**Background**
A toy company that sells through supermarket chains needs an interactive robot unicorn for children from five years. The chains reopen the price every year, and a late or failed shipment loses the season. It is a cheap product, so cost decides wherever safety does not. The maker has a tool room, plastics moulding, printing and hand assembly. Its regular suppliers cover metal pressing, turning, die casting, wire forming, rubber, textiles, electronics and packaging.

**Goals**
- Walk forward on a smooth hard floor at 30 mm/s or more.
- Sit down within 2 s and get up again unaided within 4 s, with a moving tail.
- Whinny, light its eyes, and answer a clap and a touch on crown, nose or chin.
- Let a child turn the head at least 50° each way; it stays where it is put.
- Have a horn and long hair that can be combed.

**Constraints**
- 100,000 a year.
- Standing, with head and tail in any position and hair included: at most 240 mm long, 240 mm high and 150 mm wide.
- At most 450 g with cells.
- Three AA cells, 4.5 V, and about 2 W in play.
- A child will force legs and tail round by hand. Nothing may break, and they must be easy to set back.
- A pull of 90 N on horn, ear or tail, a push of 90 N on the head from behind or from the side, and a press of 50 N on the crown must leave nothing broken or loose.
- EN 71-1 and EN 62115. The cells are reached only with a tool, the fastener stays with its cover, and one switch cuts all power.
- Indoor use, with carpet fluff and loose hair about.

## Design

**Walking without knees**

I take 330 g with cells as the working mass, so the weight is 3.2 N. The drive has little to do. The hard loads come from the child: 90 N is nearly thirty times the robot's weight.

A motor in every leg would walk and sit, but four drives and their control don't belong in a cheap toy. I use stiff legs that rock at shoulder and hip, with a ratcheted roller in each paw. Plain rollers would only run to and fro; these roll on the forward stroke and lock on the back stroke.

One shaft, 22.9 mm from the shoulders, carries two cranks of 4.3 mm, half a turn apart. Each pin rocks a forked lever on the front leg's hub, so the leg swings asin(4.3/22.9) = 10.8° each way. The same pin moves a link that seesaws over a second crank pin and rocks the hind leg the other way, so diagonal legs move together.

**Sitting down, and getting up**

To sit, that second pair of pins pulls the links down and folds the hips by 52° to 56°. The robot then rests on its rump with its front paws in the air. Straightening the hips alone leaves the weight behind the front paws, so something must tip it forward. I use the tail: a pinion of 12 teeth on the posture shaft drives a sector of a 33-tooth wheel. The shaft runs to 152° to sit, which lifts the tail 55°. To rise it runs back to -118°, which presses the tail 43° down, and then returns to 0.

One motor with a one-way clutch, walking forward and sitting in reverse, would save a motor. It loses because the posture shaft itself must run both ways. So there are two brushed motors of size 050, and one runs at a time.

Both start with a single-start worm on 28 teeth. The walking train is 28 × 40/10 = 112:1, and the posture train adds 33/10 to make 370:1. At 9,000 rpm:

- Walking: 80 rpm. The motor's 1 mN m gives 0.001 × 112 × 0.36 = 0.040 N m at the shaft. If one leg pushes the whole weight at a friction of 0.5, the shoulder needs 1.6 N × 64.5 mm = 0.103 N m. With the pin at its nearest to the shoulder that is 0.103 × 4.3/18.6 = 0.024 N m at the crank.
- Posture: 24 rpm, and 0.118 N m rated. The tail's clutch slips at about 0.18 N m, which takes 0.18 × 12/33 = 0.065 N m. At 70 mm from its pin the tail can press with 2.6 N, about 80% of the weight.

The worm's lead angle is 5.7°, so it holds without a brake as long as friction stays above roughly 0.1. Grease brings that close, so I will test it.

Each leg and the tail hang on a sprung ring of 45° notches. Forced, a leg clicks on at about 0.25 N m in steps of 15°, and the child clicks it back. The same clutches shield the gears when a leg is held while the motor runs.

**Filling a 60 mm torso**

Three cells side by side take 43.3 mm of width, so they lie in the belly with the gearbox above. The motors lie flat against flat, 12 mm apart, in a case 31 mm wide. That leaves 14.5 mm on each side for crank, link, lever, keeper and the torso's wall, each in its own layer. No room remains for a 54 × 38 mm board, so it goes in the head, where speaker, lamps, microphone and touch foils are anyway. Eleven wires come up through a hollow neck, and none enters a leg.

At this volume nearly everything is injection moulded. Skins are ABS of 1.5 to 1.6 mm with 1.5° of draft at the seams. Worms, cranks, hubs and half of the gears are acetal. The worm wheels and the posture wheel are nylon, since unlike plastics run together with less wear. The crankshafts are die-cast zinc: shoulders and a hexagon lacking one corner come straight from the tool, and wheel, cam and cranks can be pressed on in one position only. Both trains use the same worm, worm wheel and cam, and each crank turned over suits the other side. Cell contacts are stamped brass.

Motors, switches, speaker, steel pins, O-ring, screws and hair are bought. A cam on each shaft works small switches: two report standing and the ends of the posture range, and the third lets the walk stop only with the legs square.

**A head that gets pulled**

The head turns by hand on a nylon post, 19 mm across, and an O-ring keeps the setting. A motor here would add cost for a movement the brief leaves to the child. A sideways push of 90 N, 73 mm above the post's flange, gives 6.6 N m. The tube there is 19 mm outside and 14.4 inside, so the stress is 6,570/451 = 15 MPa.

The horn is soft TPE moulded over an ABS core, so it has no hard point. The core's 17 mm foot lies under a 2.8 mm pad of the face. Each ear has a root shaped like a T, shut in between face and rear shell. The crown plate rests on two shelves 1.3 mm thick; 25 N on each, 2.7 mm from its web, gives about 19 MPa. The tail's 3 mm steel pin sees about 135 MPa at 90 N, between bearings 22 mm apart.

**Putting it together**

The right gearbox half holds the pins, and everything drops in from the left. The closed gearbox is screwed into the left torso half, then come the cell box and the neck post, and the right half closes it. Then the legs go on and cover torso screws, and the head comes last. To open the torso again, the right legs and the head must come off, and the backs of the ears are glued, so this toy is not made for repair. Loops of wire in the cheeks let the rear shell stand 50 mm off while it is plugged in. The belly door has two hooks and one captive screw.

**Against the brief**

- Size: met, with 240 mm high, 240 long and 150 wide allowed. About 212 mm high with an ear at its highest, 216 long, and 132 wide with the hair swung out.
- Mass: 330 g is an estimate, to be weighed.
- Walking speed: to be tested. Without slip it would be 2 × 24.2 mm × 1.34 turns/s = 65 mm/s. Acetal rollers will slip on a smooth floor, and I expect about 45.
- Sitting: 152° at 146°/s takes 1.0 s. Rising: 388° takes 2.7 s. Bringing the legs square before sitting adds up to 0.75 s. The times meet the brief's 2 s and 4 s; whether the tail tips the robot on every floor is to be tested.
- Head: the range is met, 57° each way against 50°; whether the O-ring holds every setting is to be tested.
- Horn and hair: met; the hair is in loose hanks that can be combed.
- Power: 0.37 A × 4.5 V = 1.7 W walking with the eyes lit. Sound comes on top in pulses, so the average is to be measured.
- Whinny, eyes, clap and touch: to be tested, with a motor running as well.
- Fluff and hair: to be tested. The gearbox is closed but for a few notches, while rollers and pawls lie open to the floor.
- Forced legs and tail: clutches are fitted; their wear is to be tested. The slot's edges, which stop the tail, have still to be worked out for a forced turn.
- Crown press: missed as drawn. Pressed at one edge, a single shelf takes nearly all 50 N, so about 38 MPa; ABS yields at about 40. Pressed in the middle, the plate itself, 1.6 mm thick over a span of 30 mm and 18 mm wide, sees about 49 MPa as a flat strip. Shelves of 1.8 mm and a plate of 2.4 mm would about halve both, and are to be tested.
- Pulls: the tail's pin holds a pull straight out, as mild steel yields at about 235 MPa. Pulled sideways 61 mm out, it sees 90 × 61/22 × 6.3 = 1,570 N mm, or 590 MPa, and bends. That pull is missed as drawn, and the pin must be a hardened one. The tail's shells, horn and ears are to be tested. The horn's barb puts 90 N on 20 mm² of soft TPE, so the bond has to help.
- Push on the head: the post's tube holds (moist nylon yields at about 40 MPa), its flanges and the clamps round its top are to be tested, and the end stop is a weak spot. With the head at its limit, a sideways push on the nose, 40 mm ahead of the axis, gives 3.6 N m. That puts about 400 N on some 2 mm² of ABS, which will crush, and about 320 N on the 8 mm² of the key at the post's foot, which brings the ABS there to its yield. I count this one as missed there until a test shows otherwise. The stop needs a face about ten times as large, so it must move from its shallow groove to the post's top, and the key needs twice its face, before neck post, speaker clamp and torso are released for tooling.
- Cells and switch: met. The door needs a screwdriver and keeps its screw, and the slide switch cuts everything.
- EN 71-1 and EN 62115: to be tested.
- 100,000 a year, on time: not shown. Mould cavities, assembly hours and a second source of motors have to be settled first.
- Cost: not costed, which must be done before tooling. Most of the 42 tapping screws are the price of shells that survive pulling, and those stay. The first thing to attack in the yearly price talks is the four that carry no pull, on main board and hub keepers.

The model doesn't have these changes yet: the head's stop is still in its shallow groove, the key still has its small face, crown plate and shelves are still thin, the tail's pin is unhardened, and those four screws are still there.

design.py (build123d, millimetres) builds the pieces and their assembly, and ends with product, the parts list, where each made piece names the folder of its shop programs. Its other words: bodies: what moves as one, the first standing still; joins: how the copies of a body hold; joints: a tree, each at 0 in the pose drawn; after: joints that move first; holds_by: the pair that keeps a setting, or hand, or load; flexible: thin and springy; stops: copies that meet at the end of a range; loops: pins that close a linkage; couples: gears, screws, belts and cables; followers: pushed along until they touch; rolls: how it runs on the floor; springs: their two ends; cables: drawn only; order: each copy with the way it comes from, and how far; show: about six seconds of the product at work; along: threaded on before the wire is fixed; in_place: wound, tied or threaded where it sits; yearly: how many are made in a year; spec: the ratings, loads, sizes and flows of such a product; turn: leaves its place by turning; drives: what moves each axis; balances: it walks, flies, swims or balances. Part 1 of 4:

FILE: design.py
"""Interactive robot unicorn: it walks, sits, rises and lights its eyes, on three AA cells and two motors.

Body, legs, tail and drive are drawn in the side frame: X toward the tail, Y up, Z toward the robot's left.
Head and neck are drawn in the neck frame: X toward the robot's left, Y up the neck's axis, Z forward.
"""

from functools import cache
from math import acos, asin, atan, atan2, cos, degrees, dist, exp, hypot, log, pi, radians, sin, sqrt, tan

from build123d import *


# ---------------------------------------------------------------- general sizes
WALL = 1.6  # head and torso
THIN_WALL = 1.5  # legs and tail
DRAFT = 0.6  # degrees, on bosses, ribs and wells
SKIN_DRAFT = 0.026  # 1.5 degrees, on the skins at their seams
PLAY = 0.2
FAR = 200
SHELL_SCREW, SHELL_SCREW_LENGTH, LONG_SCREW_LENGTH, TORSO_SCREW_LENGTH, MOUNT_SCREW_LENGTH = 2.3, 8, 10, 12, 16
SMALL_SCREW, SMALL_SCREW_LENGTH, SHORT_SCREW_LENGTH = 2, 8, 6
WELL_FLOOR = 2.2  # from a seam to the head of its screw
SPIGOT = 0.7  # a boss enters the well that faces it
PILOT, PC_PILOT = 0.79, 0.87  # shares of a screw's diameter; the wider one in polycarbonate
BOSS_MOUTH = 4.5  # a long boss starts with a clearance hole, so that its core pin is stepped

# ---------------------------------------------------------------- axes
SHOULDER = Vector(3, 64.5)
HIP = Vector(59.5, 68.5)
NECK = Vector(-6.7, 96.3)  # middle of the collar's top
NECK_LEAN = 26
NECK_SWING = 57  # each way
HEAD_TURN = 53  # toward its left
TAIL_RANGE = [-47.5, 60.5]  # from stop to stop
SIT, KICK = 152, -118  # the posture shaft's two ends; it stands at 0

# ---------------------------------------------------------------- torso
# Masses that flow into each other: x, y, half length, half height, half width, tilt, fullness.
TORSO = [
    (5, 66, 27, 28, 39, 0, 2.2),  # chest
    (30, 67, 27, 25, 29, 0, 2.7),  # waist
    (54, 69, 28, 28, 32, -5, 2.4),  # rump
    (1, 88, 21, 13, 25, 15, 2),  # withers
]
TORSO_SPINE = [(3, 68), (30, 68), (55, 68)]
PAD = 30  # flats under the legs, from the middle
COLLAR_HEIGHT = 10.2
DECK_PAD = 1  # stands on the deck, and locates the collar
DRUM_WALL, LEDGE = 2, (-7.8, -5)  # the drum on the deck, and its ledge between the neck post's flanges
TORSO_SCREWS = [(-14.3, 70), (-11.5, 51.5), (10.7, 89.6), (57, 91.7), (75.5, 58.5)]
HUB_BORE, HUB_COLLAR = 9.2, 12.2

# ---------------------------------------------------------------- legs, about their pivots
LEG_TRACK = 35.5  # from the middle to a leg's seam
LEG_GAP = 0.9
# x, y, half length, half height, depth outward, depth inward, tilt
LEGS = {
    "front": [
        (-4, -5.5, 16.5, 22.5, 12.5, 15, -22),  # shoulder
        (-13, -27.5, 9.5, 20, 8.5, 8, -24),  # shank
        (-23.5, -49, 10.5, 13.5, 12.5, 14, 11),  # heel
        (-35.5, -52.5, 7, 9, 11, 13, -8),  # toe
    ],
    "hind": [
        (0.5, -6, 19.5, 25.5, 10.5, 19, 28),  # thigh
        (13, -30.5, 8.5, 23, 8.5, 11.5, 7),  # shank
        (12, -55.5, 14, 11, 13, 15.5, 18),  # paw
    ],
}
LEG_SPINES = {"front": [(-1, 1), (-12, -26), (-25, -50)], "hind": [(0, 0), (11, -28), (13, -55)]}
THIGH_SCREW = {"front": Vector(5.3, 11.3), "hind": Vector(-5.1, 11.4)}  # the clutch's spring presses between it and the next
SHANK_SCREW = {"front": Vector(-14.3, -30.2), "hind": Vector(12.5, -28)}
PAW_SCREW = {"front": Vector(-29, -55), "hind": Vector(13.8, -59)}  # its boss is the roller's axle
ROLLER_D, ROLLER_WIDTH = 19, 3.4  # only its rim stands out of the sole
RATCHET_R, RATCHET_WIDTH, RATCHET_TEETH, RATCHET_DEPTH = 5, 2.6, 15, 0.8
PAWL_AT, PAWL_PEG = Vector(5.8, 6.2), 2  # from the axle
PAWL_STOP_AT, PAWL_STOP, PAWL_LIFT = Vector(2.5, 8.4), 1.6, 12  # the pin over its back keeps it from falling open
HUB_FLATS, HUB_END = 5.5, 2.5  # hexagon of a hub, and how far it passes the leg's seam
CLICKS, CLICK_R, CLICK_DEPTH = 24, (6.4, 9), 0.6  # notches of a leg's clutch
CLUTCH_THICK, CLUTCH_BOSS = 2, 8.8
CLUTCH_SPRING_D, CLUTCH_SPRING_WIRE, CLUTCH_SPRING_COILS = 11, 0.9, 2.5
CLUTCH_SPRING_FITTED, CLUTCH_SPRING_FREE = 7, 14.6  # 20 N

# ---------------------------------------------------------------- tail, about its pivot
# x, y, half length, half thickness, half width, tilt
TAIL = [
    (5.2, 5.5, 5.5, 5, 5.5, 30),  # root
    (15.2, 5, 12.5, 6, 5.8, -20),
    (33.2, -10, 15.5, 5.8, 5.4, -38),
    (52.7, -17.5, 13, 7.4, 5.8, 2),  # bend
    (60.7, -9, 13, 7.6, 6.2, 78),  # tip
]
TAIL_SPINE = [(4.7, 5.5), (16.7, 4), (33.2, -10), (48.7, -17), (58.2, -13.5), (61.2, -4)]
TAIL_SCREW = (58.7, -16.5)
TAIL_DRUM, TAIL_HALF, TAIL_BOSS = 18, 6.2, 6.4  # the drum at its root fills the rump's slot
TAIL_PIN, TAIL_PIN_LENGTH, TAIL_FORK = 3, 30, 7.2  # the steel pin, and half the slot's width
TAIL_CLICKS, TAIL_CLICK_R = 12, (3.8, 6.2)  # notches of its clutch
TAIL_SPRING_D, TAIL_SPRING_WIRE, TAIL_SPRING_COILS = 6, 0.8, 3
TAIL_SPRING_FITTED, TAIL_SPRING_FREE = 6.3, 8.9  # 25 N
TAIL_SLOT = [(66.3, 78), (78, 64), (90, 64), (90, 100), (66.3, 100)]  # its edges stop the tail

# ---------------------------------------------------------------- head, in the neck frame
# x, y, half width, half height, z in front, z behind, fullness from the front and from the side
SKULL = [
    (0, 47, 46, 43, 21, -58, 2.2, 2),  # cranium
    (20, 29.5, 25, 17.5, 24.5, -41, 2.2, 2.4),  # cheeks
    (0, 26, 22, 24, 29, -48, 2, 2.2),  # jaw
    (4, 64, 24, 25, 21, -45, 2, 2.6),  # forehead
]
# x, y, z, half width, half height, half length, fillet
MUZZLE = [
    (0, 44, 23, 17.5, 9, 21, 3),  # nose
    (10.5, 47.5, 38.5, 3.5, 4, 5.5, 2),  # nostril wings
    (0, 40.5, 37, 12.5, 3.5, 9.5, 2.2),  # upper lip
    (15, 38, 13, 11.5, 9, 15, 3),  # smile
    (0, 25.5, 27.5, 11, 4.5, 9, 2.2),  # lower lip
]
# x, y, half length, half width, tilt and depth, seen from the front
CREASES = [
    (18, 32.3, 6, 1.7, 22, 1.4),  # from the corner of the mouth
    (19, 48.5, 7, 1.8, -40, 0.8),  # between nose and eye
    (0, 56, 9, 1.5, 0, 0.8),  # across the root of the nose
    (12, 68, 9, 2.2, 80, -0.7),  # the brow, which stands out
]
HEAD_CENTRE = Vector(0, 42, -12)
SEAM_RISE, SEAM_START, SEAM_RUN = 20.5, 8, 34  # the seam leaves the neck's axis and leans back to the ears
HEAD_SCREWS = [(x * side, y) for x, y in ((25.7, 13.5), (26.5, 74.5)) for side in (1, -1)]
NOSTRIL = Vector(12, 48.6, 42)
MOUTH = [(0, 36.4), (8, 35.6), (12.6, 34.2), (13.3, 32.5), (8.3, 28), (0, 26)]  # left half
MOUTH_Y, MOUTH_Z = 31.5, 23  # its middle, and the grille's face
MOUTH_BOW, MOUTH_DEPTH = 21.6, 9.2  # where the lining meets the lips: radius, and depth in the middle
TONGUE = [(0, 7.5, 2.1), (3, 7.2, 2), (6, 6.4, 1.7), (8.5, 4, 1)]  # z, half width, half height
EYE = Vector(27.7, 58.8, 6)
EYE_WAY = Vector(0.64, 0.33, 0.69)
EYE_R, EYE_DOME, EYE_DISH, EYE_CONE = 16.6, 4.4, 3.4, 50
PUPIL_R, PUPIL_SHIFT, PUPIL_WAY = 13.4, 3, 35  # shifted by degrees, up and inward
CROWN_HALF, CROWN_FRONT, CROWN_CORNER, CROWN_RAIL = 16, -1.5, 4, 83
CROWN_SHELF, CROWN_WEB, CROWN_RIB = 14, 17.7, 1.3  # a shelf hangs from the skin under each edge of the plate
HORN_FOOT, HORN_LEAN, HORN_LENGTH = Vector(0, 88.3, 0.8), 17, 31
HORN_R, HORN_TIP_R, HORN_TURNS = 8.6, 2.9, 5.4
HORN_SEAM = (0.4, 0.15)  # width and height of the line where its mould parts
HORN_SEAT, HORN_PAD = 0.3, 2.8  # the flat that it stands on, and the face's thickness there
HORN_NECK, HORN_FLATS, HORN_ROOT, HORN_FLANGE = 9.4, 8, 4.6, 17  # its core passes the face, and has a foot under it
HORN_STEM = [(3.5, 6), (4.3, 6.2), (1.7, 21)]  # radius and height; the step is a barb in the soft horn
EAR_FOOT, EAR_LEAN, EAR_SEAM = Vector(33.5, 72.5), 16, -23.5
# along the ear, shift outward, half width, depth in front, depth behind
EAR = [(-12, 0, 13.3, 11, 12), (0, -0.3, 13, 11.5, 12.6), (10, -1.2, 11.6, 10.8, 11.6), (20, -1.2, 8.6, 8, 8.8), (27, -0.8, 5.4, 5.2, 5.7), (31.5, -0.3, 2.9, 3, 3.1), (33.6, 0, 1.4, 1.5, 1.5), (34.2, 0, 0.4, 0.5, 0.5)]
EAR_HOLLOW = [(29.5, 80, -17), (38, 70.5, -19.5), (39.7, 95, -21.3)]  # the floor of the scoop
EAR_TAB_ANGLE, EAR_TAB_WIDTH, EAR_TAB_THICK, EAR_TONGUE = 39, 6, 3, 6
NECK_RING, NECK_GAP = 22, 1.6
NECK_STUB = [(13, 0), (14.1, 3.9), (17.5, 7.4)]  # radius and height on the arc that flows into the chin
NECK_JOURNAL, NECK_FLOOR, NECK_HOLLOW = 19, 4.3, 22.8  # the head's lower bearing
NECK_TOP, NECK_BORE, NECK_FLANGE, NECK_FLANGE_THICK, NECK_KEY = 36, 13.6, 28, 2, 4  # every plug passes the bore
NECK_GROOVE, NECK_GROOVE_Y, NECK_SHELF = 16.6, 33.1, 2  # the head is kept on by a shelf of the speaker clamp
O_RING_BORE, O_RING_CORD, O_RING_SQUEEZED, O_RING_Y = 17, 1.5, 1.2, 28.7  # it holds the head's setting
SADDLE_THICK, SADDLE_WIDTH, STRAP_THICK, STRAP_SCREW_X = 2.6, 8.4, 1.8, 13.8  # the head's upper bearing
MANE_Y, MANE_THICK, MANE_WIDTH, MANE_CLAMP_Z = 83, 3.2, 4.4, -29  # where the locks are rooted
MANE_SCREWS = [(10, 80.5), (-10, 80.5)]  # close under the locks
# x, y, z and radius along each lock; the loose hair is gathered into three locks
MANE = {
    "pink": [(-4.4, 83, -39, 1.4), (-4.2, 84, -45, 1.9), (0, 86.5, -52, 3), (5.5, 86, -61, 4.6), (11, 78, -68, 5), (21, 61, -72, 5.5), (33, 40, -70, 6), (42, 24, -64, 7), (47, 10, -60, 8), (47, -3, -58, 7.8), (43, -12, -56, 4.5), (38, -18, -54, 1.8), (32, -23, -52, 0.8)],
    "lilac": [(0, 83, -39, 1.4), (0.6, 83.3, -44, 1.8), (5.5, 84, -50, 2.6), (14, 81, -57, 3.4), (26, 71, -62, 4), (36, 53, -61, 4.4), (44, 37, -54, 5), (51, 26, -47, 5.8), (56, 18, -43, 5.6), (58, 10, -41, 2)],
    "purple": [(4.4, 83, -39, 1.4), (5, 83, -43, 1.7), (10, 82, -47, 2.2), (20, 77, -50, 3), (32, 66, -49, 3.4), (42, 55, -44, 3.4), (48, 44, -37, 3), (55, 39, -33, 2.6), (62, 44, -35, 2.6), (63, 54, -41, 3), (56, 60, -48, 3.4), (47, 58, -53, 3), (43, 52, -54, 1.2)],
}

# ---------------------------------------------------------------- cells, door and switch
CELL_D, CELL_LENGTH, CELL_PIP, CELL_PITCH, CELL_Y = 14.3, 50.3, 1, 14.5, 53.5  # IEC LR6 (AA) with its lowest pip
BAY_X, BAY_R, BAY_WALL = (4.4, 59.6), 7.35, 1.2
BAY_TABS, BAY_SHELF = [(0, 3.2), (60.8, 68)], 55  # the shelves at front and rear, and their underside
BAY_TAB_THICK, BAY_TAB_END, BAY_TAB_GRIP = 1.4, 17, 4
DOOR_X, DOOR_HALF, DOOR_CORNER = (-8, 69), 21.9, 7
DOOR_SCREW, DOOR_SEAT, DOOR_HOOK_Z = Vector(64.3, 0, 7.5), 47, 8
DOOR_SCREW_D, DOOR_SCREW_LENGTH, DOOR_SCREW_WAIST, DOOR_THREAD = 2, 10, 1.5, 4  # a captive screw
KEEPER_THICK = 1  # ISO 4035 M2: a thin nut in the door, which the screw's waist runs in
DOOR_SCREW_SEAT = DOOR_SEAT - KEEPER_THICK - WALL
DOOR_NUT, DOOR_NUT_Y, DOOR_BOSS = (4, 1.6), 51.8, 7.2  # ISO 4032 M2: across flats, height
STAKE_WIDTH, STAKE_REACH, STAKE_HEIGHT = 2, 0.7, 1.2  # the two lugs over that nut
SWITCH_AT, SWITCH_BODY, SWITCH_PITCH = Vector(64.3, 48, -5), (6.7, 6.4, 12.8), 4.7  # SS12D10
SWITCH_KNOB, SWITCH_KNOB_LENGTH, SWITCH_THROW, SWITCH_PINS = 3, 6, 2.2, 4  # the knob ends flush with the belly
SWITCH_NAIL_ROOM = 2.2  # in the door's slot, at each end of the knob's throw
CONTACT_THICK, CONTACT_WIDTH, CONTACT_HEIGHT, CONTACT_CORNER, CONTACT_SLOT = 0.3, 8, 9, 0.5, 0.6
DIMPLE_D, DIMPLE_HEIGHT = 1.8, 0.9  # it meets a cell's pip, or centres a spring
FUSE_AT, FUSE_D, FUSE_THICK, FUSE_PITCH = Vector(64.8, 57.9, 9), 7.4, 3, 5.1  # radial, resettable
SPRING_D, SPRING_WIRE, SPRING_COILS, SPRING_FREE = 4.4, 0.4, 3, 7
SPRING_FITTED = BAY_X[1] - BAY_X[0] - 2 * CONTACT_THICK - DIMPLE_HEIGHT - CELL_LENGTH

# ---------------------------------------------------------------- drive
MODULE, HEAVY_MODULE = 0.5, 0.6  # the heavy one from the stage gear's pinion on
BACKLASH, WORM_BACKLASH = 0.06, 0.2  # taken off each tooth
SHIFT = 0.25  # of the profile: outward on pinions, inward on their wheels
WORM_WHEEL_TEETH, PINION_TEETH, WHEEL_TEETH, HEAVY_TEETH = 28, 10, 40, 33
TAIL_PINION_TEETH, SECTOR_TEETH = 12, 11  # the tail gear is a sector of a heavy wheel
WORM_PITCH_D, WORM_TURNS, WORM_HUB, WORM_WHEEL_WIDTH = 5, 5, 3.8, 2.4
MOTOR_FACE, MOTOR_ZS = Vector(18.5, 71.5), {"walk": 3.8, "posture": -8.2}  # on edge, flat against flat
MOTOR_D, MOTOR_FLATS, MOTOR_LENGTH, MOTOR_SHAFT, MOTOR_SHAFT_LENGTH = 15.5, 12, 26.9, 1.5, 8  # size 050
MOTOR_BOSS, MOTOR_BOSS_LENGTH, MOTOR_TAGS = 5, 1.3, 5.5
WALK, POSTURE = Vector(23, 75.7), Vector(58.5, 75.7)  # the two crankshafts
SUN_Y = MOTOR_FACE.Y + (WORM_PITCH_D + MODULE * WORM_WHEEL_TEETH) / 2  # both worm wheels turn on one pin
TAIL_WAY, POSTURE_PHASE = 10, 80  # from the posture shaft to the tail's pin, and to its cranks' pins
WORM_WHEEL_HUB, WORM_WHEEL_PINION, SUN_SHANK = -1.6, (2.7, 10.2), 6.2  # from the middle of the wheel
STAGE_WHEEL, STAGE_PINION, STAGE_SHANK = (-4.9, -1.7), (9.5, 14), 7.4  # where each starts and ends
WALKING_WHEEL, POSTURE_WHEEL, TAIL_GEAR_WIDTH = (10.3, 13.9), (9.7, 14), 3
PIN, PIN_END, GEAR_PIN = 2, 16, 30  # diameter, left end, length
SHAFT_D, SHAFT_SHOULDERS, SHAFT_END, SHAFT_FLATS, SHAFT_GRIP = 3.9, (-11.3, 6.1), 17.4, 3.3, 0.08
WHEEL_RIM, WHEEL_COLLAR, WHEEL_WEB = 15.6, 7.6, 1.5
CRANK, POSTURE_CRANK, CRANK_PIN, CRANK_JOURNAL, CRANK_DISC = 4.3, 3.9, 3, 6, 12
BEARING_Z, JOURNAL_Z = 13.8, 14.6  # where a bearing starts, and where the crank's hub follows the wheel's or the cam's
CRANK_Z, LINK_Z, LEVER_Z, LAYER = 15.6, 17.8, 20, 2  # where crank, link and lever start
HUB_KEEPER_Z, HUB_KEEPER_THICK, HUB_KEEPER_BAR = 22.2, 1.4, 5
HUB_KEEPER_SCREW, HUB_KEEPER_PEG, HUB_RESTS = Vector(34, 66), Vector(52, 66), [(-0.7, 64.5), (57, 65.7)]
HIP_LEVER, HIP_LEVER_ANGLE, HIP_RANGE = 11, 26, [-11, 61]
WALK_SLOT, POSTURE_SLOT = (-7.3, 6.3), (-8.2, 2.9)  # how far each crank's pin runs along the link
# The link's outline: x, y and radius of each corner, from its front end along its underside.
LINK = [
    (11.4, 70.6, 2.5), (16.6, 68.8, 4), (26.5, 70.4, 5), (32, 74.2, 5), (47, 74.2, 5), (50, 75.5, 4), (61.5, 75.5, 5),
    (69.6, 68.6, 3.4), (73.8, 73.2, 3.4), (65.5, 86, 6), (43, 85.2, 20), (28.5, 82, 20), (15, 79, 5),
]
CAM_BASE, CAM_LIFT = 3.4, 0.9
CAM_ANGLE, CAM_LOBE, CAM_RAMP = 10, 90, 34  # the lobe's middle from the key, and its width between the middles of its ramps
DETECTOR = (8.2, 5.4, 2.8)  # subminiature switch: long, high, thick
DETECTOR_R, DETECTOR_HOLES, DETECTOR_PEG, PLUNGER_R = 4.8, 4, 1.5, 0.8
MOTOR_SADDLES, WORM_TAIL, WORM_TAIL_D = (-3, 9), 3, 2.4
CASE_IN, CASE_WALL = 14.3, 1.2
# The gearbox inside: x, y and radius of each corner; the third is the nose round the tail's pin.
CASE = [(-8.6, 63.6, 0.6), (62, 63.6, 4), (77.2, 78.7, 3.3), (63.6, 86.6, 4), (11.6, 86.6, 5.5), (11.6, 79.4, 1.5), (-8.6, 79.4, 0.6)]
CASE_STEP = Vector(CASE[5][:2])  # from the motors' roof up to the gears'
CASE_SCREWS = [((6.5, 83.5), -90), ((68.6, 63.6), 135)]  # place, and the way to the wall
CASE_MOUNTS = [((-6, 59.5), 90), ((47, 90.5), -90)]
LUG_D, LUG_THICK, LUG_HEIGHT = 5.6, 2, 8

# ---------------------------------------------------------------- boards and sound
BOARD_SIZE, BOARD_THICK, BOARD_AT, BOARD_HOLES = (54, 38), 1.2, Vector(0, 47, -38), (23.5, -23.5)
EYE_BOARD_D, EYE_BOARD_THICK, EYE_LAMP_R, EYE_PADS, EYE_PAD_PITCH = 21, 1, 4.2, 7.5, 3.5
EYE_KEY_AT, EYE_KEY = Vector(0, -7.6), 1.8  # the diffuser's peg, through face and board
SPEAKER_D, SPEAKER_DEPTH, SPEAKER_MAGNET = 27, 5.5, 13
GRILLE_THICK, GRILLE_SLOTS, GRILLE_PITCH = 1.3, 8, 2.7
SPEAKER_SCREWS, SPEAKER_RIB = [(19, MOUTH_Y), (-19, MOUTH_Y)], (1, 18)
MIC_AT, MIC_D, MIC_DEPTH, MIC_SLEEVE = Vector(0, 22, -46), 6, 2.7, 7.6
FOIL = 0.15
# Touch zones: a point inside the head, the way to the skin, and the foil's size.
FOILS = {"nose": ((0, 48, 30), (0, 0.45, 1), (11, 8)), "chin": ((0, 18, 12), (0, -1, 1), (16, 9)), "crown": ((0, 75, -14.2), (0, 1, 0), (16, 9))}
# JST PH sockets on the main board: ways, x, y
SOCKETS = {"body": (3, Vector(-19, -14)), "motor": (4, Vector(-8, -14)), "switch": (5, Vector(5, -14)), "face": (9, Vector(0, 14)), "microphone": (2, Vector(16, -14))}
PLUG_PITCH, SOCKET_HEIGHT, SOCKET_DEPTH, PLUG_HEIGHT = 2, 6, 4.5, 8
WIRE, WIRE_BEND = 0.9, 2.8
WIRE_GUIDES = [(39, 82.6), (45, 82.6)]  # posts that hold the switches' leads against the gearbox's roof


# ================================================================ sculpting
def polar(radius, angle):
    return Vector(radius * cos(radians(angle)), radius * sin(radians(angle)))


def bearing(start, end):
    return degrees(atan2(end.Y - start.Y, end.X - start.X))


def oval(x, y, depth, half_x, half_y, tilt, fullness):
    """About how far a point lies outside a tilted oval mass; depth is a share of the mass's own."""
    c, s = cos(radians(tilt)), sin(radians(tilt))
    shares = ((x * c + y * s) / half_x, (y * c - x * s) / half_y, depth)
    return (sum(abs(v) ** fullness for v in shares) ** (1 / fullness) - 1) * min(half_x, half_y)


def blend(distances, fillet):
    """Masses that flow into each other, as clay does."""
    least = min(distances)
    return least - fillet * log(sum(exp((least - d) / fillet) for d in distances))


def pare(distance, cut, fillet):
    """A mass that is pared down to another, with a round edge."""
    return -blend((-distance, -cut), fillet)


def touch(form, origin, way, inset=0):
    """Where a ray from within comes to lie inset under the form's skin."""
    (x, y, z), (a, b, c) = origin, way.normalized()

    def outside(t):
        p, q, r, e = x + a * t, y + b * t, z + c * t, 0.05
        level = form(p, q, r)
        if not inset or level < -4 * abs(inset) - 1:
            return level
        return level * e / hypot(form(p + e, q, r) - level, form(p, q + e, r) - level, form(p, q, r + e) - level) + inset

    near, far = 0, 2
    while outside(far) < 0:
        near, far = far, far + 2
    for _ in range(10):
        mid = (near + far) / 2
        near, far = (mid, far) if outside(mid) < 0 else (near, mid)
    return Vector(x + a * far, y + b * far, z + c * far)


def eased(rows, count):
    """Rows of sizes at even steps, on a smooth curve through the given ones."""
    steps = [dist(a, b) for a, b in zip(rows, rows[1:])]
    rates = [[(v - u) / step for u, v in zip(a, b)] for a, b, step in zip(rows, rows[1:], steps)]
    slopes = [rates[0], *([(p + q) / 2 for p, q in zip(a, b)] for a, b in zip(rates, rates[1:])), rates[-1]]
    for i in range(count):
        run, k = i * sum(steps) / (count - 1), 0
        while k < len(steps) - 1 and run > steps[k]:
            run, k = run - steps[k], k + 1
        t, ends = run / steps[k], zip(rows[k], rows[k + 1], slopes[k], slopes[k + 1])
        yield [a + (b - a) * t * t * (3 - 2 * t) + steps[k] * t * (1 - t) * (p * (1 - t) - q * t) for a, b, p, q in ends]


def surface(sections):
    """A loft through open sections, each a spline through its points."""
    return Shell.make_loft([Wire([Edge.make_spline(points, parameters=list(range(len(points))))]) for points in sections]).face()


def fan(across, along, plane, stretch=(1, 1, 1)):
    """A direction on a dome over the plane; across or along at 1 is level with it."""
    shares = (2 * along, 2 * across, 1 - across**2 - along**2)
    return sum((axis * share * size for axis, share, size in zip((plane.x_dir, plane.y_dir, plane.z_dir), shares, stretch)), Vector())


def long_skin(form, spine, side, inset, stations=22, steps=13, reach=1.45):
    """One side of a long form, lofted through lines along its spine and domed at both ends."""
    line = Edge.make_spline([Vector(p) for p in spine])
    spread = [tan(atan(reach) * k / steps) for k in range(-steps, steps + 1)]
    rows = [(0, t) for t in spread[:steps]] + [(k / stations, 0) for k in range(stations + 1)] + [(1, t) for t in spread[steps + 1 :]]
    sections = []
    for at, along in rows:
        plane = Plane(line @ at, line % at, (0, 0, side))
        ways = (plane.x_dir * (1 if along > 0 else -1), plane.y_dir, -plane.y_dir, plane.z_dir)
        end, left, right, depth = ((touch(form, plane.origin, way) - plane.origin).length for way in ways)
        sections.append([touch(form, plane.origin, fan(across, along, plane, (end, (left + right) / 2, depth)), inset) for across in spread])
    return surface([list(line) for line in zip(*sections)])


def round_skin(form, plane, inset, steps, reach, focus=0):
    """The side of a round form that the plane faces; focus draws the sections together in the middle."""
    shares = [k / steps for k in range(-steps, steps + 1)]
    spread = [tan(atan(reach) * (s * (1 - focus) + s**3 * focus)) for s in shares]
    return surface([[touch(form, plane.origin, fan(across, along, plane), inset) for across in spread] for along in spread])


def patch(form, plane, width, height, inset, steps=8):
    """A piece of skin straight above a rectangle that lies inside the form."""
    shares = [k / steps / 2 for k in range(-steps, steps + 1)]
    return surface([[touch(form, plane.from_local_coords((u * width, v * height)), plane.z_dir, inset) for u in shares] for v in shares])


def under(skin, block):
    """What a skin cuts out of a block."""
    return sorted(block.split(skin, keep=Keep.ALL), key=lambda solid: solid.volume)[-2]


def slab(x, y, z):
    """A block between two values on each axis."""
    (x0, x1), (y0, y1), (z0, z1) = sorted(x), sorted(y), sorted(z)
    return Solid.make_box(x1 - x0, y1 - y0, z1 - z0, Plane((x0, y0, z0)))


def half_space(side, past):
    return slab((-FAR, FAR), (-FAR, FAR), (-side * past, side * FAR))


def post(at, d, z0, z1, draft=DRAFT):
    """A round post along Z that is d across at z0 and widens toward z1."""
    at, length = Vector(at), abs(z1 - z0)
    plane = Plane((at.X, at.Y, z0), (1, 0, 0), (0, 0, z1 - z0))
    if not draft:
        return Solid.make_cylinder(d / 2, length, plane)
    return Solid.make_cone(d / 2, d / 2 + length * tan(radians(draft)), length, plane)


def rib(corners, z0, z1, draft=DRAFT):
    """A prism along Z with these corners at z0, which widens toward z1."""
    foot = Wire.make_polygon([Vector(p) for p in corners])
    head = foot.offset_2d(abs(z1 - z0) * tan(radians(draft)), Kind.INTERSECTION) if draft else foot
    return Solid.make_loft([Pos(Z=z0) * foot, Pos(Z=z1) * head], ruled=True)


def box_corners(x, y):
    return [(x[0], y[0]), (x[1], y[0]), (x[1], y[1]), (x[0], y[1])]


def hexagon(flats, angle=0):
    return [polar(flats / sqrt(3), angle + 60 * k) for k in range(6)]


def pilot(at, screw, z0, z1, share=PILOT):
    """A cored hole for a thread-forming screw, with its lead-in."""
    way = 1 if z1 > z0 else -1
    return post(at, share * screw, z0, z1, -0.5) + post(at, screw + 0.3, z0 - way * 0.05, z0 + way * 0.6, -35)


def wall_under(form, at, start, side, wall=WALL):
    """The level at which a boss along Z meets the wall; its hole is cored down to there."""
    return touch(form, Vector(at) + (0, 0, start), Vector(0, 0, side), wall).Z


def boss_d(screw):
    return 1.9 * screw


def well_d(screw):
    return 1.9 * screw + 0.3


def well_tube(at, screw, seam, side, wall=1.2):
    """The tube round a screw well, from the seam outward."""
    return post(at, well_d(screw) + 2 * wall, seam, seam + side * 60)


def well(at, screw, seam, side):
    """A screw well from outside: its bore, the hole in its floor, and the seat for the boss that faces it."""
    floor = seam + side * WELL_FLOOR
    bore = post(at, well_d(screw), floor, floor + side * 60)
    return bore + post(at, screw + 0.25, seam, floor, 0) + post(at, boss_d(screw) + PLAY, seam + side * SPIGOT, seam - side, 0)


# ================================================================ legs
LEG_FLAT = LEG_TRACK - PAD - LEG_GAP  # from a leg's seam to its flat inner face
FRONT_LEVER, FRONT_LEVER_ANGLE = (WALK - SHOULDER).length, bearing(SHOULDER, WALK)
LEVER_ANGLES = {"front": FRONT_LEVER_ANGLE, "hind": HIP_LEVER_ANGLE}
RATCHET_END = ROLLER_WIDTH / 2 + RATCHET_WIDTH
CLICK_SEAT = -LEG_FLAT + THIN_WALL + CLICK_DEPTH  # the notched face in a leg's inner shell
CLUTCH_FACE = CLICK_SEAT + 0.1
CLUTCH_SPRING_END = CLUTCH_FACE + CLUTCH_THICK + CLUTCH_SPRING_FITTED
HUB_SCREW_SEAT = HUB_END + THIN_WALL


def leg_form(kind, side):
    def form(x, y, z):
        masses = [oval(x - cx, y - cy, z / (out if side > 0 else inward), rx, ry, tilt, 2.2) for cx, cy, rx, ry, out, inward, tilt in LEGS[kind]]
        leg = blend(masses, 3) + SKIN_DRAFT * side * z
        if side > 0:
            return leg
        return pare(leg, hypot(z, 1) - hypot(LEG_FLAT, 1) - 0.018 * max(hypot(x, y) - 23, 0) ** 2, 1.2)

    return form


@cache
def leg_body(kind, side, inset=0, past=0):
    """The outer (side 1) or inner (-1) half of a left leg, as one solid."""
    return under(long_skin(leg_form(kind, side), LEG_SPINES[kind], side, inset), half_space(side, past))


def leg_screws(kind):
    """Each screw of a leg, the level at which its boss meets its well, and its length."""
    return [(THIGH_SCREW[kind], 0, SHORT_SCREW_LENGTH), (SHANK_SCREW[kind], 0, SMALL_SCREW_LENGTH), (PAW_SCREW[kind], -RATCHET_END - PLAY, SMALL_SCREW_LENGTH)]


def roller_slot(kind, side):
    return post(PAW_SCREW[kind], ROLLER_D + 0.8, side * (ROLLER_WIDTH / 2 + PLAY), -side, 0)


def hub_well(grow=0):
    """The driver's way to the screw on the hub."""
    return post((0, 0), well_d(SMALL_SCREW) + 2 * grow, HUB_SCREW_SEAT + 2 * CLICK_DEPTH, 30)


def clicks(count, depth, spare=0, radii=CLICK_R):
    """Radial ridges with flanks of 45 degrees, which reach this deep into the notched face."""
    apex, start, end = CLICK_SEAT - CLICK_DEPTH - 0.1, radii[0] - spare, radii[1] + spare
    corners = [(start, side * (z - apex), z) for side, z in ((1, CLUTCH_FACE), (1, CLICK_SEAT - depth), (-1, CLICK_SEAT - depth), (-1, CLUTCH_FACE))]
    ridge = Solid.extrude(Face(Wire.make_polygon(corners)), (end - start, 0, 0))
    return [Rot(Z=360 * k / count) * ridge for k in range(count)]


@cache
def make_outer_leg(kind):
    axle, shoulder = PAW_SCREW[kind], RATCHET_END + PLAY
    bosses, pegs = (THIGH_SCREW[kind], SHANK_SCREW[kind]), ((axle + PAWL_AT, PAWL_PEG), (axle + PAWL_STOP_AT, PAWL_STOP))
    spring_seat = post((0, 0), CLUTCH_SPRING_D + 0.3, CLUTCH_SPRING_END, 30) - post((0, 0), CLUTCH_BOSS + 0.2, CLUTCH_SPRING_END, 30, -DRAFT)
    with BuildPart() as room:
        add(leg_body(kind, 1, THIN_WALL, 0.5))
        add([well_tube((0, 0), SMALL_SCREW, HUB_SCREW_SEAT + 2 * CLICK_DEPTH, 1, 1), spring_seat], mode=Mode.SUBTRACT)
        add([post(at, boss_d(SMALL_SCREW), -1, 30) for at in bosses], mode=Mode.SUBTRACT)
        add([post(axle, boss_d(SMALL_SCREW) + 1, shoulder, 30), *(post(at, d + 0.6, shoulder, 30) for at, d in pegs)], mode=Mode.SUBTRACT)
    with BuildPart() as shell:
        add(leg_body(kind, 1))
        add([room.part, roller_slot(kind, 1)], mode=Mode.SUBTRACT)
        add([post(at, boss_d(SMALL_SCREW), 0, -SPIGOT, 0) for at in bosses])
        add([post(axle, boss_d(SMALL_SCREW), -shoulder - SPIGOT, shoulder, 0.5), *(post(at, d, ROLLER_WIDTH / 2 + PLAY, shoulder, 0) for at, d in pegs)])
        for at, level, length in leg_screws(kind):
            floor = max(wall_under(leg_form(kind, 1), at, 0, 1, THIN_WALL), level + length - WELL_FLOOR + 0.7)
            add(pilot(at, SMALL_SCREW, level - SPIGOT, floor), mode=Mode.SUBTRACT)
        add(hub_well(), mode=Mode.SUBTRACT)
    return shell.part


@cache
def make_inner_leg(kind):
    """It turns on the hub; the clutch's spring draws its notches against the clutch."""
    with BuildPart() as room:
        add(leg_body(kind, -1, THIN_WALL, 0.5))
        add([well_tube(at, SMALL_SCREW, level or 1, -1, 1) for at, level, _ in leg_screws(kind)], mode=Mode.SUBTRACT)
        add(post((0, 0), 2 * CLICK_R[1] + 1.2, CLICK_SEAT, -10), mode=Mode.SUBTRACT)
    with BuildPart() as shell:
        add(leg_body(kind, -1))
        add([room.part, roller_slot(kind, -1)], mode=Mode.SUBTRACT)
        add(post((0, 0), HUB_BORE - PLAY, CLICK_SEAT + 1, -10), mode=Mode.SUBTRACT)
        add([Rot(Z=LEVER_ANGLES[kind]) * notch for notch in clicks(CLICKS, CLICK_DEPTH, 0.2)], mode=Mode.SUBTRACT)
        add([well(at, SMALL_SCREW, level, -1) for at, level, _ in leg_screws(kind)], mode=Mode.SUBTRACT)
    return shell.part


@cache
def make_clutch():
    """Screwed onto a hub. At about 0.25 N m its ridges lift the leg, which clicks on by one notch."""
    with BuildPart() as clutch:
        add([post((0, 0), 2 * CLICK_R[1] + 0.2, CLUTCH_FACE, CLUTCH_FACE + CLUTCH_THICK, 0), post((0, 0), CLUTCH_BOSS, HUB_SCREW_SEAT, CLUTCH_FACE)])
        add(clicks(CLICKS // 2, CLICK_DEPTH - 0.05))
        add(rib(hexagon(HUB_FLATS - 0.04), HUB_END, CLUTCH_FACE, 0.5), mode=Mode.SUBTRACT)
        add(post((0, 0), SMALL_SCREW + 0.25, HUB_END, HUB_SCREW_SEAT, 0), mode=Mode.SUBTRACT)
    return clutch.part


# ================================================================ torso, collar, door and tail
NECK_FRAME = Plane(NECK, (0, 0, 1), polar(1, 180 + NECK_LEAN)).location
HUB_COLLAR_Z = HUB_KEEPER_Z + HUB_KEEPER_THICK + PLAY


def torso_form(side):
    def form(x, y, z):
        masses = [oval(x - cx, y - cy, z / rz, rx, ry, tilt, fullness) for cx, cy, rx, ry, rz, tilt, fullness in TORSO]
        return pare(blend(masses, 3) + SKIN_DRAFT * side * z, abs(z) - PAD, 0.7)

    return form


def belly(x, z, inset=0):
    """The height of the belly's skin."""
    return touch(torso_form(1), Vector(x, 62, abs(z)), Vector(0, -1, 0), inset).Y


HOOK_Y = belly(DOOR_X[0] - 2.2, DOOR_HOOK_Z + 2.5, WALL) + 0.15


@cache
def torso_skin(side, inset=0, past=0):
    return under(long_skin(torso_form(side), TORSO_SPINE, side, inset, stations=18, steps=18), half_space(side, past))


def above_deck(side, inset=0):
    """The room of the collar: above the flat deck that closes the torso."""
    return NECK_FRAME * Pos(Y=-COLLAR_HEIGHT - inset) * Rot(Z=-side * DRAFT) * slab((-60, 60), (0, 40), (-38, 40))


@cache
def torso_body(side, inset=0, past=0):
    return torso_skin(side, inset, past) - above_deck(side, inset)


def door_prism(grow, draft=0):
    """The door's outline, drawn up from below."""
    (front, rear), lean, outlines = DOOR_X, 0.6, []
    for y in (30, BAY_SHELF + 1):
        more = grow + (y - DOOR_SEAT) * tan(radians(draft))
        start, end, half = front - more, rear + more, DOOR_HALF + more
        with BuildSketch(Plane.XZ.offset(-y)) as outline:
            Polygon((start, 0), (start + lean, -half), (end - lean, -half), (end, 0), (end - lean, half), (start + lean, half), align=None)
            fillet([v for v in outline.vertices() if abs(v.Y) > 1], DOOR_CORNER + more)
        outlines.append(outline.sketch.wire())
    return Solid.make_loft(outlines, ruled=True)


def drum(side, inset=0, past=0):
    """It stands on the deck, under the collar; inset is a share of its wall and of its ledge."""
    top = LEDGE[1] - 0.03 - inset * (LEDGE[1] - LEDGE[0] - PLAY)
    round_wall = upright(Vector(), NECK_FLANGE + 3 * PLAY + 2 * DRUM_WALL * (1 - inset), -COLLAR_HEIGHT - (1 + 3 * inset), 0, 0)
    return (NECK_FRAME * round_wall - above_deck(side, -COLLAR_HEIGHT - top)) & half_space(side, past)


def deck_hole(side, grow=0):
    """Round the neck post, with a notch in the left half for its key."""
    hole = upright(Vector(), NECK_JOURNAL + PLAY + grow, LEDGE[0] - 1, LEDGE[1] + 1, 0)
    half = NECK_KEY / 2 + 0.1 + grow / 2
    notch = Rot(Y=90) * rib(box_corners((-half, half), (LEDGE[0] - 1, LEDGE[1] + 1)), NECK_FLANGE / 2 - 1, 0)
    return NECK_FRAME * (hole + notch if side > 0 else hole)


def tail_slot(side, grow=0):
    return rib(TAIL_SLOT, side * (TAIL_FORK + grow), -side * 2)


def hub_bore(at, side):
    mouth = post(at, HUB_BORE + 1.4, side * (HUB_COLLAR_Z - 0.1), side * (HUB_COLLAR_Z + 0.8), -45)
    return post(at, HUB_BORE, side * LEVER_Z, side * 40, -DRAFT) + mouth


def shelf_grip(x, side, y=BAY_SHELF):
    """A forked rib with a flared mouth, which holds one corner of the cell box's shelf."""
    x = (x[0], x[1] - 0.2) if x[0] < BAY_X[0] else (x[0] + 0.2, x[0] + 3.2)
    mouth, slot = side * (BAY_TAB_END - BAY_TAB_GRIP), box_corners((x[0] - 2, x[1] + 2), (y - 0.05, y + BAY_TAB_THICK + 0.05))
    fork = rib(box_corners(x, (y - 1.3, y + BAY_TAB_THICK + 1.3)), mouth, side * 40)
    return fork - [rib(slot, side * (BAY_TAB_END + 0.1), 0), rib(slot, mouth + side, mouth - side * 0.1, 30)]


@cache
def make_torso(side):
    """The left half (side 1) carries the bosses, the right half (-1) the screw wells."""
    bosses = [*((at, -SPIGOT) for at in TORSO_SCREWS), *((at, LUG_HEIGHT) for at, _ in CASE_MOUNTS)]
    with BuildPart() as room:
        add([torso_body(side, WALL, 1), drum(side, 1, 1)])
        add([post(at, HUB_COLLAR, side * HUB_COLLAR_Z, side * 40) for at in (SHOULDER, HIP)], mode=Mode.SUBTRACT)
        add([shelf_grip(x, side) for x in BAY_TABS], mode=Mode.SUBTRACT)
        add(rib(box_corners((0.4, 2.6), (BAY_SHELF + 2, SHOULDER.Y - HUB_BORE / 2 - 1)), side * (HUB_COLLAR_Z + PLAY), side * 40), mode=Mode.SUBTRACT)
        if side > 0:
            add([post(at, boss_d(SHELL_SCREW), top, 40) for at, top in bosses], mode=Mode.SUBTRACT)
        else:
            add([well_tube(at, SHELL_SCREW, 2, -1) for at in TORSO_SCREWS], mode=Mode.SUBTRACT)
    with BuildPart() as shell:
        add([torso_body(side), drum(side)])
        add(torso_skin(side, WALL + PLAY) & above_deck(side, 1) - above_deck(side, -DECK_PAD))
        add(room.part, mode=Mode.SUBTRACT)
        add(door_prism(0) - [shelf_grip(x, side) for x in BAY_TABS] - post(TORSO_SCREWS[1], 8.2, -40, 40, 0), mode=Mode.SUBTRACT)
        add([deck_hole(side), tail_slot(side)], mode=Mode.SUBTRACT)
        add([hub_bore(at, side) for at in (SHOULDER, HIP)], mode=Mode.SUBTRACT)
        if side > 0:
            add([post(at, boss_d(SHELL_SCREW), 0, -SPIGOT, 0) for at in TORSO_SCREWS])
            add([post(at, SHELL_SCREW + 0.15, BOSS_MOUTH, -SPIGOT) for at in TORSO_SCREWS], mode=Mode.SUBTRACT)
            add([pilot(at, SHELL_SCREW, max(top, BOSS_MOUTH), wall_under(torso_form(1), at, 0, 1)) for at, top in bosses], mode=Mode.SUBTRACT)
        else:
            add([well(at, SHELL_SCREW, 0, -1) for at in TORSO_SCREWS], mode=Mode.SUBTRACT)
    return shell.part


def both_sides(left):
    return left + left.mirror(Plane.XY)


@cache
def collar_body(inset=0, past=0):
    """The skin above the deck, in the neck frame; past carries it on below the deck."""
    room = NECK_FRAME * slab((-60, 60), (-COLLAR_HEIGHT - past, -inset), (-38, 40))
    return NECK_FRAME.inverse() * both_sides(torso_skin(1, inset) & room)


@cache
def make_collar():
    with BuildPart() as collar:
        add(collar_body())
        add(collar_body(WALL, 1), mode=Mode.SUBTRACT)
        add(upright(Vector(), NECK_JOURNAL + PLAY, 1, -4, 0), mode=Mode.SUBTRACT)
    return collar.part


def upright(at, d, y0, y1, draft=DRAFT):
    """A round post along Y."""
    return Pos(at.X, 0, at.Z) * Rot(X=-90) * post((0, 0), d, y0, y1, draft)

def standing(x, z, y0, y1, draft=DRAFT):
    """A block along Y between these x and z at y0, which widens toward y1."""
    return Rot(X=-90) * rib(box_corners(sorted(x), sorted((-z[0], -z[1]))), y0, y1, draft)


@cache
def make_door():
    """Hooked under the chest in front, and held by one captive screw behind."""
    cradle_y = CELL_Y - CELL_D / 2 - 0.1
    with BuildPart() as room:
        add(both_sides(torso_skin(1, THIN_WALL) & door_prism(1)))
        add(upright(DOOR_SCREW, well_d(SHELL_SCREW) + 2.2, DOOR_SEAT, 30), mode=Mode.SUBTRACT)
        for z in (DOOR_HOOK_Z, -DOOR_HOOK_Z):
            add(standing((DOOR_X[0] - 2, DOOR_X[0] + 2.3), (z - 2.6, z + 2.6), HOOK_Y + 1.3, 30), mode=Mode.SUBTRACT)
        for x in (BAY_X[0] + 12, BAY_X[1] - 12):  # cradles under the cells
            add(standing((x - 0.5, x + 0.5), (-15, 15), cradle_y, 35), mode=Mode.SUBTRACT)
        for x in BAY_X:  # ribs under the contacts
            add(standing((x - 0.5, x + 0.5), (-15, 15), CELL_Y - CONTACT_HEIGHT / 2 - 0.1, 35), mode=Mode.SUBTRACT)
    with BuildPart() as door:
        add(both_sides(torso_skin(1) & door_prism(-PLAY, DRAFT)))
        add(room.part, mode=Mode.SUBTRACT)
        for z in (DOOR_HOOK_Z, -DOOR_HOOK_Z):
            add(slab((DOOR_X[0] - 2.2, DOOR_X[0] + 1), (HOOK_Y, HOOK_Y + 1.3), (z - 2.5, z + 2.5)))
        add(upright(DOOR_SCREW, well_d(SHELL_SCREW), DOOR_SCREW_SEAT, 30), mode=Mode.SUBTRACT)
        add(nut_pocket(DOOR_SEAT - KEEPER_THICK, DOOR_SEAT), mode=Mode.SUBTRACT)
        add(upright(DOOR_SCREW, DOOR_SCREW_D + PLAY, 30, 50, 0), mode=Mode.SUBTRACT)
        with BuildSketch(Plane.XZ.offset(-30)), Locations((SWITCH_AT.X, SWITCH_AT.Z)):
            RectangleRounded(SWITCH_KNOB + 1.6, SWITCH_KNOB + SWITCH_THROW + 2 * SWITCH_NAIL_ROOM, 0.6)
        extrude(amount=20, dir=(0, 1, 0), mode=Mode.SUBTRACT)
    return door.part


@cache
def tail_body(side, inset=0, past=0):
    def form(x, y, z):
        return blend([oval(x - cx, y - cy, z / rz, rx, ry, tilt, 2) for cx, cy, rx, ry, rz, tilt in TAIL], 1.5) + SKIN_DRAFT * side * z

    return under(long_skin(form, TAIL_SPINE, side, inset, stations=40, steps=8), half_space(side, past))


def tail_drum(side, inset=0, past=0):
    return post((0, 0), TAIL_DRUM - 2 * inset, -side * past, side * (TAIL_HALF - inset), -DRAFT)


def tail_clicks(count, depth, spare=0):
    return [Pos(Z=TAIL_HALF - CLICK_SEAT) * ridge for ridge in clicks(count, depth, spare, TAIL_CLICK_R)]


@cache
def make_tail(side):
    """Its spring presses the notches of the left half against the tail gear; at about 0.18 N m it clicks on."""
    with BuildPart() as room:
        add([tail_body(side, THIN_WALL, 0.5), tail_drum(side, THIN_WALL + 0.3, 0.5)])
        add(post((0, 0), TAIL_BOSS, -side, side * 10), mode=Mode.SUBTRACT)
        add(post(TAIL_SCREW, boss_d(SMALL_SCREW), -1, 10) if side > 0 else well_tube(TAIL_SCREW, SMALL_SCREW, 1, -1, 1.1), mode=Mode.SUBTRACT)
    with BuildPart() as shell:
        add([tail_body(side), tail_drum(side)])
        add(room.part, mode=Mode.SUBTRACT)
        add(post((0, 0), TAIL_DRUM + 4, side * TAIL_HALF, side * 10), mode=Mode.SUBTRACT)
        add(bore(TAIL_PIN + PLAY, 0, side * TAIL_HALF, ends=(0, 1)), mode=Mode.SUBTRACT)
        if side > 0:
            add([Rot(Z=TAIL_GEAR_ANGLE) * notch for notch in tail_clicks(TAIL_CLICKS, CLICK_DEPTH, 0.2)], mode=Mode.SUBTRACT)
            add(post(TAIL_SCREW, boss_d(SMALL_SCREW), 0, -SPIGOT, 0))
            add(pilot(TAIL_SCREW, SMALL_SCREW, -SPIGOT, 4.4), mode=Mode.SUBTRACT)
        else:
            add(well(TAIL_SCREW, SMALL_SCREW, 0, -1), mode=Mode.SUBTRACT)
    return shell.part


# ================================================================ head
HORN_FRAME = Plane(HORN_FOOT, (1, 0, 0), (0, cos(radians(HORN_LEAN)), sin(radians(HORN_LEAN)))).location
SPEAKER_BACK = MOUTH_Z - GRILLE_THICK - SPEAKER_DEPTH


def seam(y):
    """Where the face meets the rear shell."""
    return -SEAM_RISE * (1 - exp(-((max(y - SEAM_START, 0) / SEAM_RUN) ** 1.7)))


def eye_plane(side):
    """Z looks out of the eye, Y points up, X is level."""
    way = Vector(side * EYE_WAY.X, EYE_WAY.Y, EYE_WAY.Z)
    return Plane((side * EYE.X, EYE.Y, EYE.Z), Vector(0, 1, 0).cross(way), way)


def head_form(side):
    """The face (side 1) or the back of the head (-1)."""
    (ex, ey, ez), (nx, ny, nz) = EYE, EYE_WAY.normalized()

    def form(x, y, z):
        split, masses = seam(y), []
        if side > 0:
            z += sum(depth * exp(-((oval(abs(x) - cx, y - cy, 0, long, wide, tilt, 2) / wide + 1) ** 2)) for cx, cy, long, wide, tilt, depth in CREASES)
        for cx, cy, rx, ry, front, back, n, m in SKULL:
            depth = abs((z - split) / ((front if z > split else back) - split))
            for centre in {cx, -cx}:
                across = (abs((x - centre) / rx) ** n + abs((y - cy) / ry) ** n) ** (1 / n)
                masses.append(((depth**m + across**m) ** (1 / m) - 1) * min(rx, ry))
        head = blend(masses, 3) + SKIN_DRAFT * side * (z - split)
        if side < 0:
            return head
        for cx, cy, cz, rx, ry, rz, fillet in MUZZLE:
            for centre in {cx, -cx}:
                mass = (hypot(max(z - cz, 0) / rz, (x - centre) / rx, (y - cy) / ry) - 1) * min(rx, ry)
                head = blend((head, mass - 0.04 * min(cz - z, 25)), fillet)
        for across in (x, -x):
            out = (across - ex) * nx + (y - ey) * ny + (z - ez) * nz
            radius = sqrt(max((across - ex) ** 2 + (y - ey) ** 2 + (z - ez) ** 2 - out**2, 0))
            head = pare(head, out - 0.6 - 0.055 * max(radius - 14, 0) ** 2, 1)
        return head

    return form


@cache
def seam_side(side, past=0):
    """All that lies in front of the seam (side 1) or behind it (-1)."""
    line = [Vector(-FAR / 2, y, seam(y) - side * past) for y in range(-24, 124, 4)]
    corners = [line[-1], line[-1] + (0, 0, side * FAR), line[0] + (0, 0, side * FAR), line[0]]
    outline = Wire([Edge.make_spline(line), *(Edge.make_line(a, b) for a, b in zip(corners, corners[1:]))])
    return Solid.extrude(Face(outline), (FAR, 0, 0))


def eye_dish(side, inset=0):
    """The white bowl behind an eye, which is its reflector."""
    floor = -EYE_DISH - inset
    radius = EYE_R + floor * tan(radians(EYE_CONE)) + inset / cos(radians(EYE_CONE))
    return eye_plane(side).location * post((0, 0), 2 * radius, floor, 4.5, EYE_CONE)


def mouth_outline(grow, z):
    ring = [*MOUTH, *((-x, y) for x, y in MOUTH[-2:0:-1])]
    wide, high = MOUTH[3][0], (MOUTH[0][1] - MOUTH[-1][1]) / 2
    return Wire([Edge.make_spline([Vector(x * (1 + grow / wide), MOUTH_Y + (y - MOUTH_Y) * (1 + grow / high), z) for x, y in ring], periodic=True)])


def mouth_way(inset=0, start=MOUTH_Z):
    return Solid.make_loft([mouth_outline(inset, start), mouth_outline(inset + 0.6, 55)], ruled=True)


def behind_lips(grow=0):
    return upright(Vector(0, 0, MOUTH_Z + MOUTH_DEPTH - MOUTH_BOW), 2 * (MOUTH_BOW + grow), 0, 60, 0)


def nostril(side, inset=0):
    rows = ((-inset, 0.5, 1.3), (0.7 - inset / 2, 1.1, 2.1), (6, 2.2, 3.4))
    return Solid.make_loft([Pos(side * NOSTRIL.X, NOSTRIL.Y, NOSTRIL.Z + z) * Wire.make_ellipse(a + 0.7 * inset, b + 0.7 * inset) for z, a, b in rows], ruled=True)


def below_neck(side, level, lean):
    return Pos(Y=level) * Rot(X=side * lean) * slab((-60, 60), (-20, 0), (-60, 60))


def neck_stub(inset=0):
    arc, top = [(radius - inset, y) for radius, y in NECK_STUB], NECK_STUB[-1][1] + 3
    with BuildPart() as stub:
        with BuildSketch(Plane.ZY):
            with BuildLine():
                ThreePointArc(*arc)
                Polyline(arc[-1], (arc[-1][0], top), (0, top), (0, 0), arc[0])
            make_face()
        revolve(axis=Axis.Y)
    return stub.part


@cache
def head_body(side, inset=0, past=0):
    """The face or the rear shell as one solid, with the neck's stub and the hollows of eyes and mouth."""
    steps, focus = (32, 0.6) if side > 0 else (14, 0)
    skin = round_skin(head_form(side), Plane(HEAD_CENTRE, (1, 0, 0), (0, 0, side)), inset, steps, 1.6, focus)
    body = under(skin, seam_side(side, past))
    if inset < WALL / 2:
        body += neck_stub(inset) & seam_side(side, past)
        body -= below_neck(side, NECK_GAP + inset, -DRAFT)
    else:
        body += upright(Vector(), NECK_HOLLOW, 2, NECK_FLOOR + 6, 0) & seam_side(side, past)
        body -= below_neck(side, NECK_FLOOR, -DRAFT)
    if side > 0:
        body -= [eye_dish(1, inset), eye_dish(-1, inset), nostril(1, inset), nostril(-1, inset), mouth_way(inset) - behind_lips() if inset else mouth_way()]
    return body


def crown_prism(grow):
    """The crown plate's outline, drawn up through the skin."""
    half, front = CROWN_HALF + grow, CROWN_FRONT + grow
    with BuildPart() as prism:
        with BuildSketch(Plane.XZ.offset(-CROWN_RAIL)) as outline:
            Polygon((-half - 0.4, -23), (half + 0.4, -23), (half, front), (-half, front), align=None)
            fillet(outline.vertices().group_by(Axis.Y)[-1], CROWN_CORNER + grow)
        extrude(amount=15, dir=(0, 1, 0))
    return prism.part


def horn_hole(grow=0, slot=0):
    """Round the neck of the horn's core and its two flats; in the face it runs on as a slot to the crown plate."""
    half, levels = (HORN_FLATS + PLAY + grow) / 2, (-HORN_ROOT, HORN_SEAT + 1)
    hole = post((0, 0), HORN_NECK + PLAY + grow, *levels, 0) & slab((-half, half), (-HORN_NECK, HORN_NECK), levels)
    return HORN_FRAME * (hole + slab((-half, half), (0, slot), levels) if slot else hole)


def horn_seat(inset=0):
    """The flat that the horn stands on."""
    return HORN_FRAME * post((0, 0), 3 * HORN_R, HORN_SEAT - inset, 5, 0)


def neck_bore(grow=0):
    return upright(Vector(), NECK_JOURNAL + PLAY + grow, 0, NECK_FLOOR + 2, 0)


def eye_frame(side):
    """The diffuser and its board are turned so that the pupil looks up and inward."""
    return eye_plane(side).location * Rot(Z=side * PUPIL_WAY)


def eye_window(side):
    """The lamps shine through it; the diffuser's peg stands in the notch at its edge."""
    middle = eye_plane(side).from_local_coords((0, 0, -EYE_DISH - WALL / 2))
    front, back = ((eye_frame(side) * Pos(EYE_KEY_AT) * Pos(Z=z)).position for z in (-EYE_DISH, -EYE_DISH - WALL))
    with BuildPart() as window:
        with BuildSketch(Plane.XY.offset(middle.Z - 10)):
            with Locations((front.X, front.Y)):
                SlotCenterPoint(*(Vector((back - front).X, (back - front).Y) * share for share in (0.5, 1)), EYE_KEY + PLAY)
        extrude(amount=19)
        add(post(middle, 13.8, middle.Z - 10, middle.Z + 9, -DRAFT))
    return window.part


def crown_shelf(side):
    """An angle that hangs from the skin, and runs forward into it."""
    top, outside = CROWN_RAIL - PLAY, CROWN_WEB + CROWN_RIB
    corners = [(CROWN_SHELF, top - CROWN_RIB), (outside, top - CROWN_RIB), (outside, top + 8), (CROWN_WEB, top + 8), (CROWN_WEB, top), (CROWN_SHELF, top)]
    return rib([(side * x, y) for x, y in corners][::side], 2 - SEAM_RISE, 15, 0.5)


def ear_tongue_notch(side, grow=0):
    half = EAR_TAB_WIDTH / 2 + 0.05 + grow
    return ear_tab_frame(side) * rib(box_corners((-half, half), (-4, 3)), EAR_SEAM + EAR_TONGUE + 0.05 + grow, EAR_SEAM, 0)


def speaker_rib(at):
    """It braces a boss, which carries a pull on the head to the neck."""
    (x, y), (thick, long) = at, SPEAKER_RIB
    return rib(box_corners((x - thick / 2, x + thick / 2), (y - long / 2, y + long / 2)), SPEAKER_BACK + GRILLE_THICK, 40)


@cache
def make_face_shell():
    bosses = [*((at, seam(at[1]) - SPIGOT) for at in HEAD_SCREWS), *((at, SPEAKER_BACK + GRILLE_THICK) for at in SPEAKER_SCREWS)]
    with BuildPart() as room:
        add(head_body(1, WALL, 1))
        add([post(at, boss_d(SHELL_SCREW), top, 40) for at, top in bosses], mode=Mode.SUBTRACT)
        add([crown_shelf(1), crown_shelf(-1), horn_seat(HORN_PAD), *(speaker_rib(at) for at in SPEAKER_SCREWS)], mode=Mode.SUBTRACT)
    with BuildPart() as shell:
        add(head_body(1))
        add(room.part, mode=Mode.SUBTRACT)
        add([post(at, boss_d(SHELL_SCREW), seam(at[1]) - SPIGOT, seam(at[1]) + 1.5) for at in HEAD_SCREWS])
        add([pilot(at, SHELL_SCREW, top, wall_under(head_form(1), at, top + 1, 1)) for at, top in bosses], mode=Mode.SUBTRACT)
        add([eye_window(1), eye_window(-1), neck_bore(), ear_tongue_notch(1), ear_tongue_notch(-1)], mode=Mode.SUBTRACT)
        add([crown_prism(0), horn_hole(slot=4), horn_seat()], mode=Mode.SUBTRACT)
    return shell.part


def ear_tab_frame(side):
    """On the skin behind the seam: Y points out of the head."""
    way = polar(1, 90 - side * (90 - EAR_TAB_ANGLE))
    spot = touch(head_form(-1), Vector(0, HEAD_CENTRE.Y, EAR_SEAM), way)
    return Pos(spot.X, spot.Y) * Rot(Z=bearing(Vector(), way) - 90)


def ear_notch(side, grow=0):
    """It flares toward the seam."""
    half = EAR_TAB_WIDTH / 2 + 0.1 + grow
    return ear_tab_frame(side) * rib(box_corners((-half, half), (-3, 3)), EAR_SEAM - 0.1 - grow, -18, 6)


def ear_ribs(side):
    """They flank an ear's root, and carry a pull on the ear into the shell."""
    start = EAR_TAB_WIDTH / 2 + 2.1
    return [ear_tab_frame(side) * rib(box_corners(sorted((way * start, way * (start + 1.2))), (-6, 1)), EAR_SEAM + 3, -45) for way in (1, -1)]


def mane_slot():
    half = len(MANE) * MANE_WIDTH / 2 + 0.1
    return rib(box_corners((-half, half), (MANE_Y - MANE_THICK / 2 - 0.1, MANE_Y + MANE_THICK / 2 + 0.1)), -50, MANE_CLAMP_Z - 3)


def mane_anvil():
    """The locks' fused roots lie on this rib and hook over its edge, where the clamp squeezes them; it takes a pull on the mane edge-on."""
    x, y = MANE_SCREWS[0]
    return rib(box_corners((-x, x), (y - 0.5, y + 0.5)), MANE_CLAMP_Z - 1.4, -60)


def sound_hole():
    return post(MIC_AT, 2, -60, MIC_AT.Z)


def board_screws():
    return [(BOARD_AT.X + x, BOARD_AT.Y) for x in BOARD_HOLES]
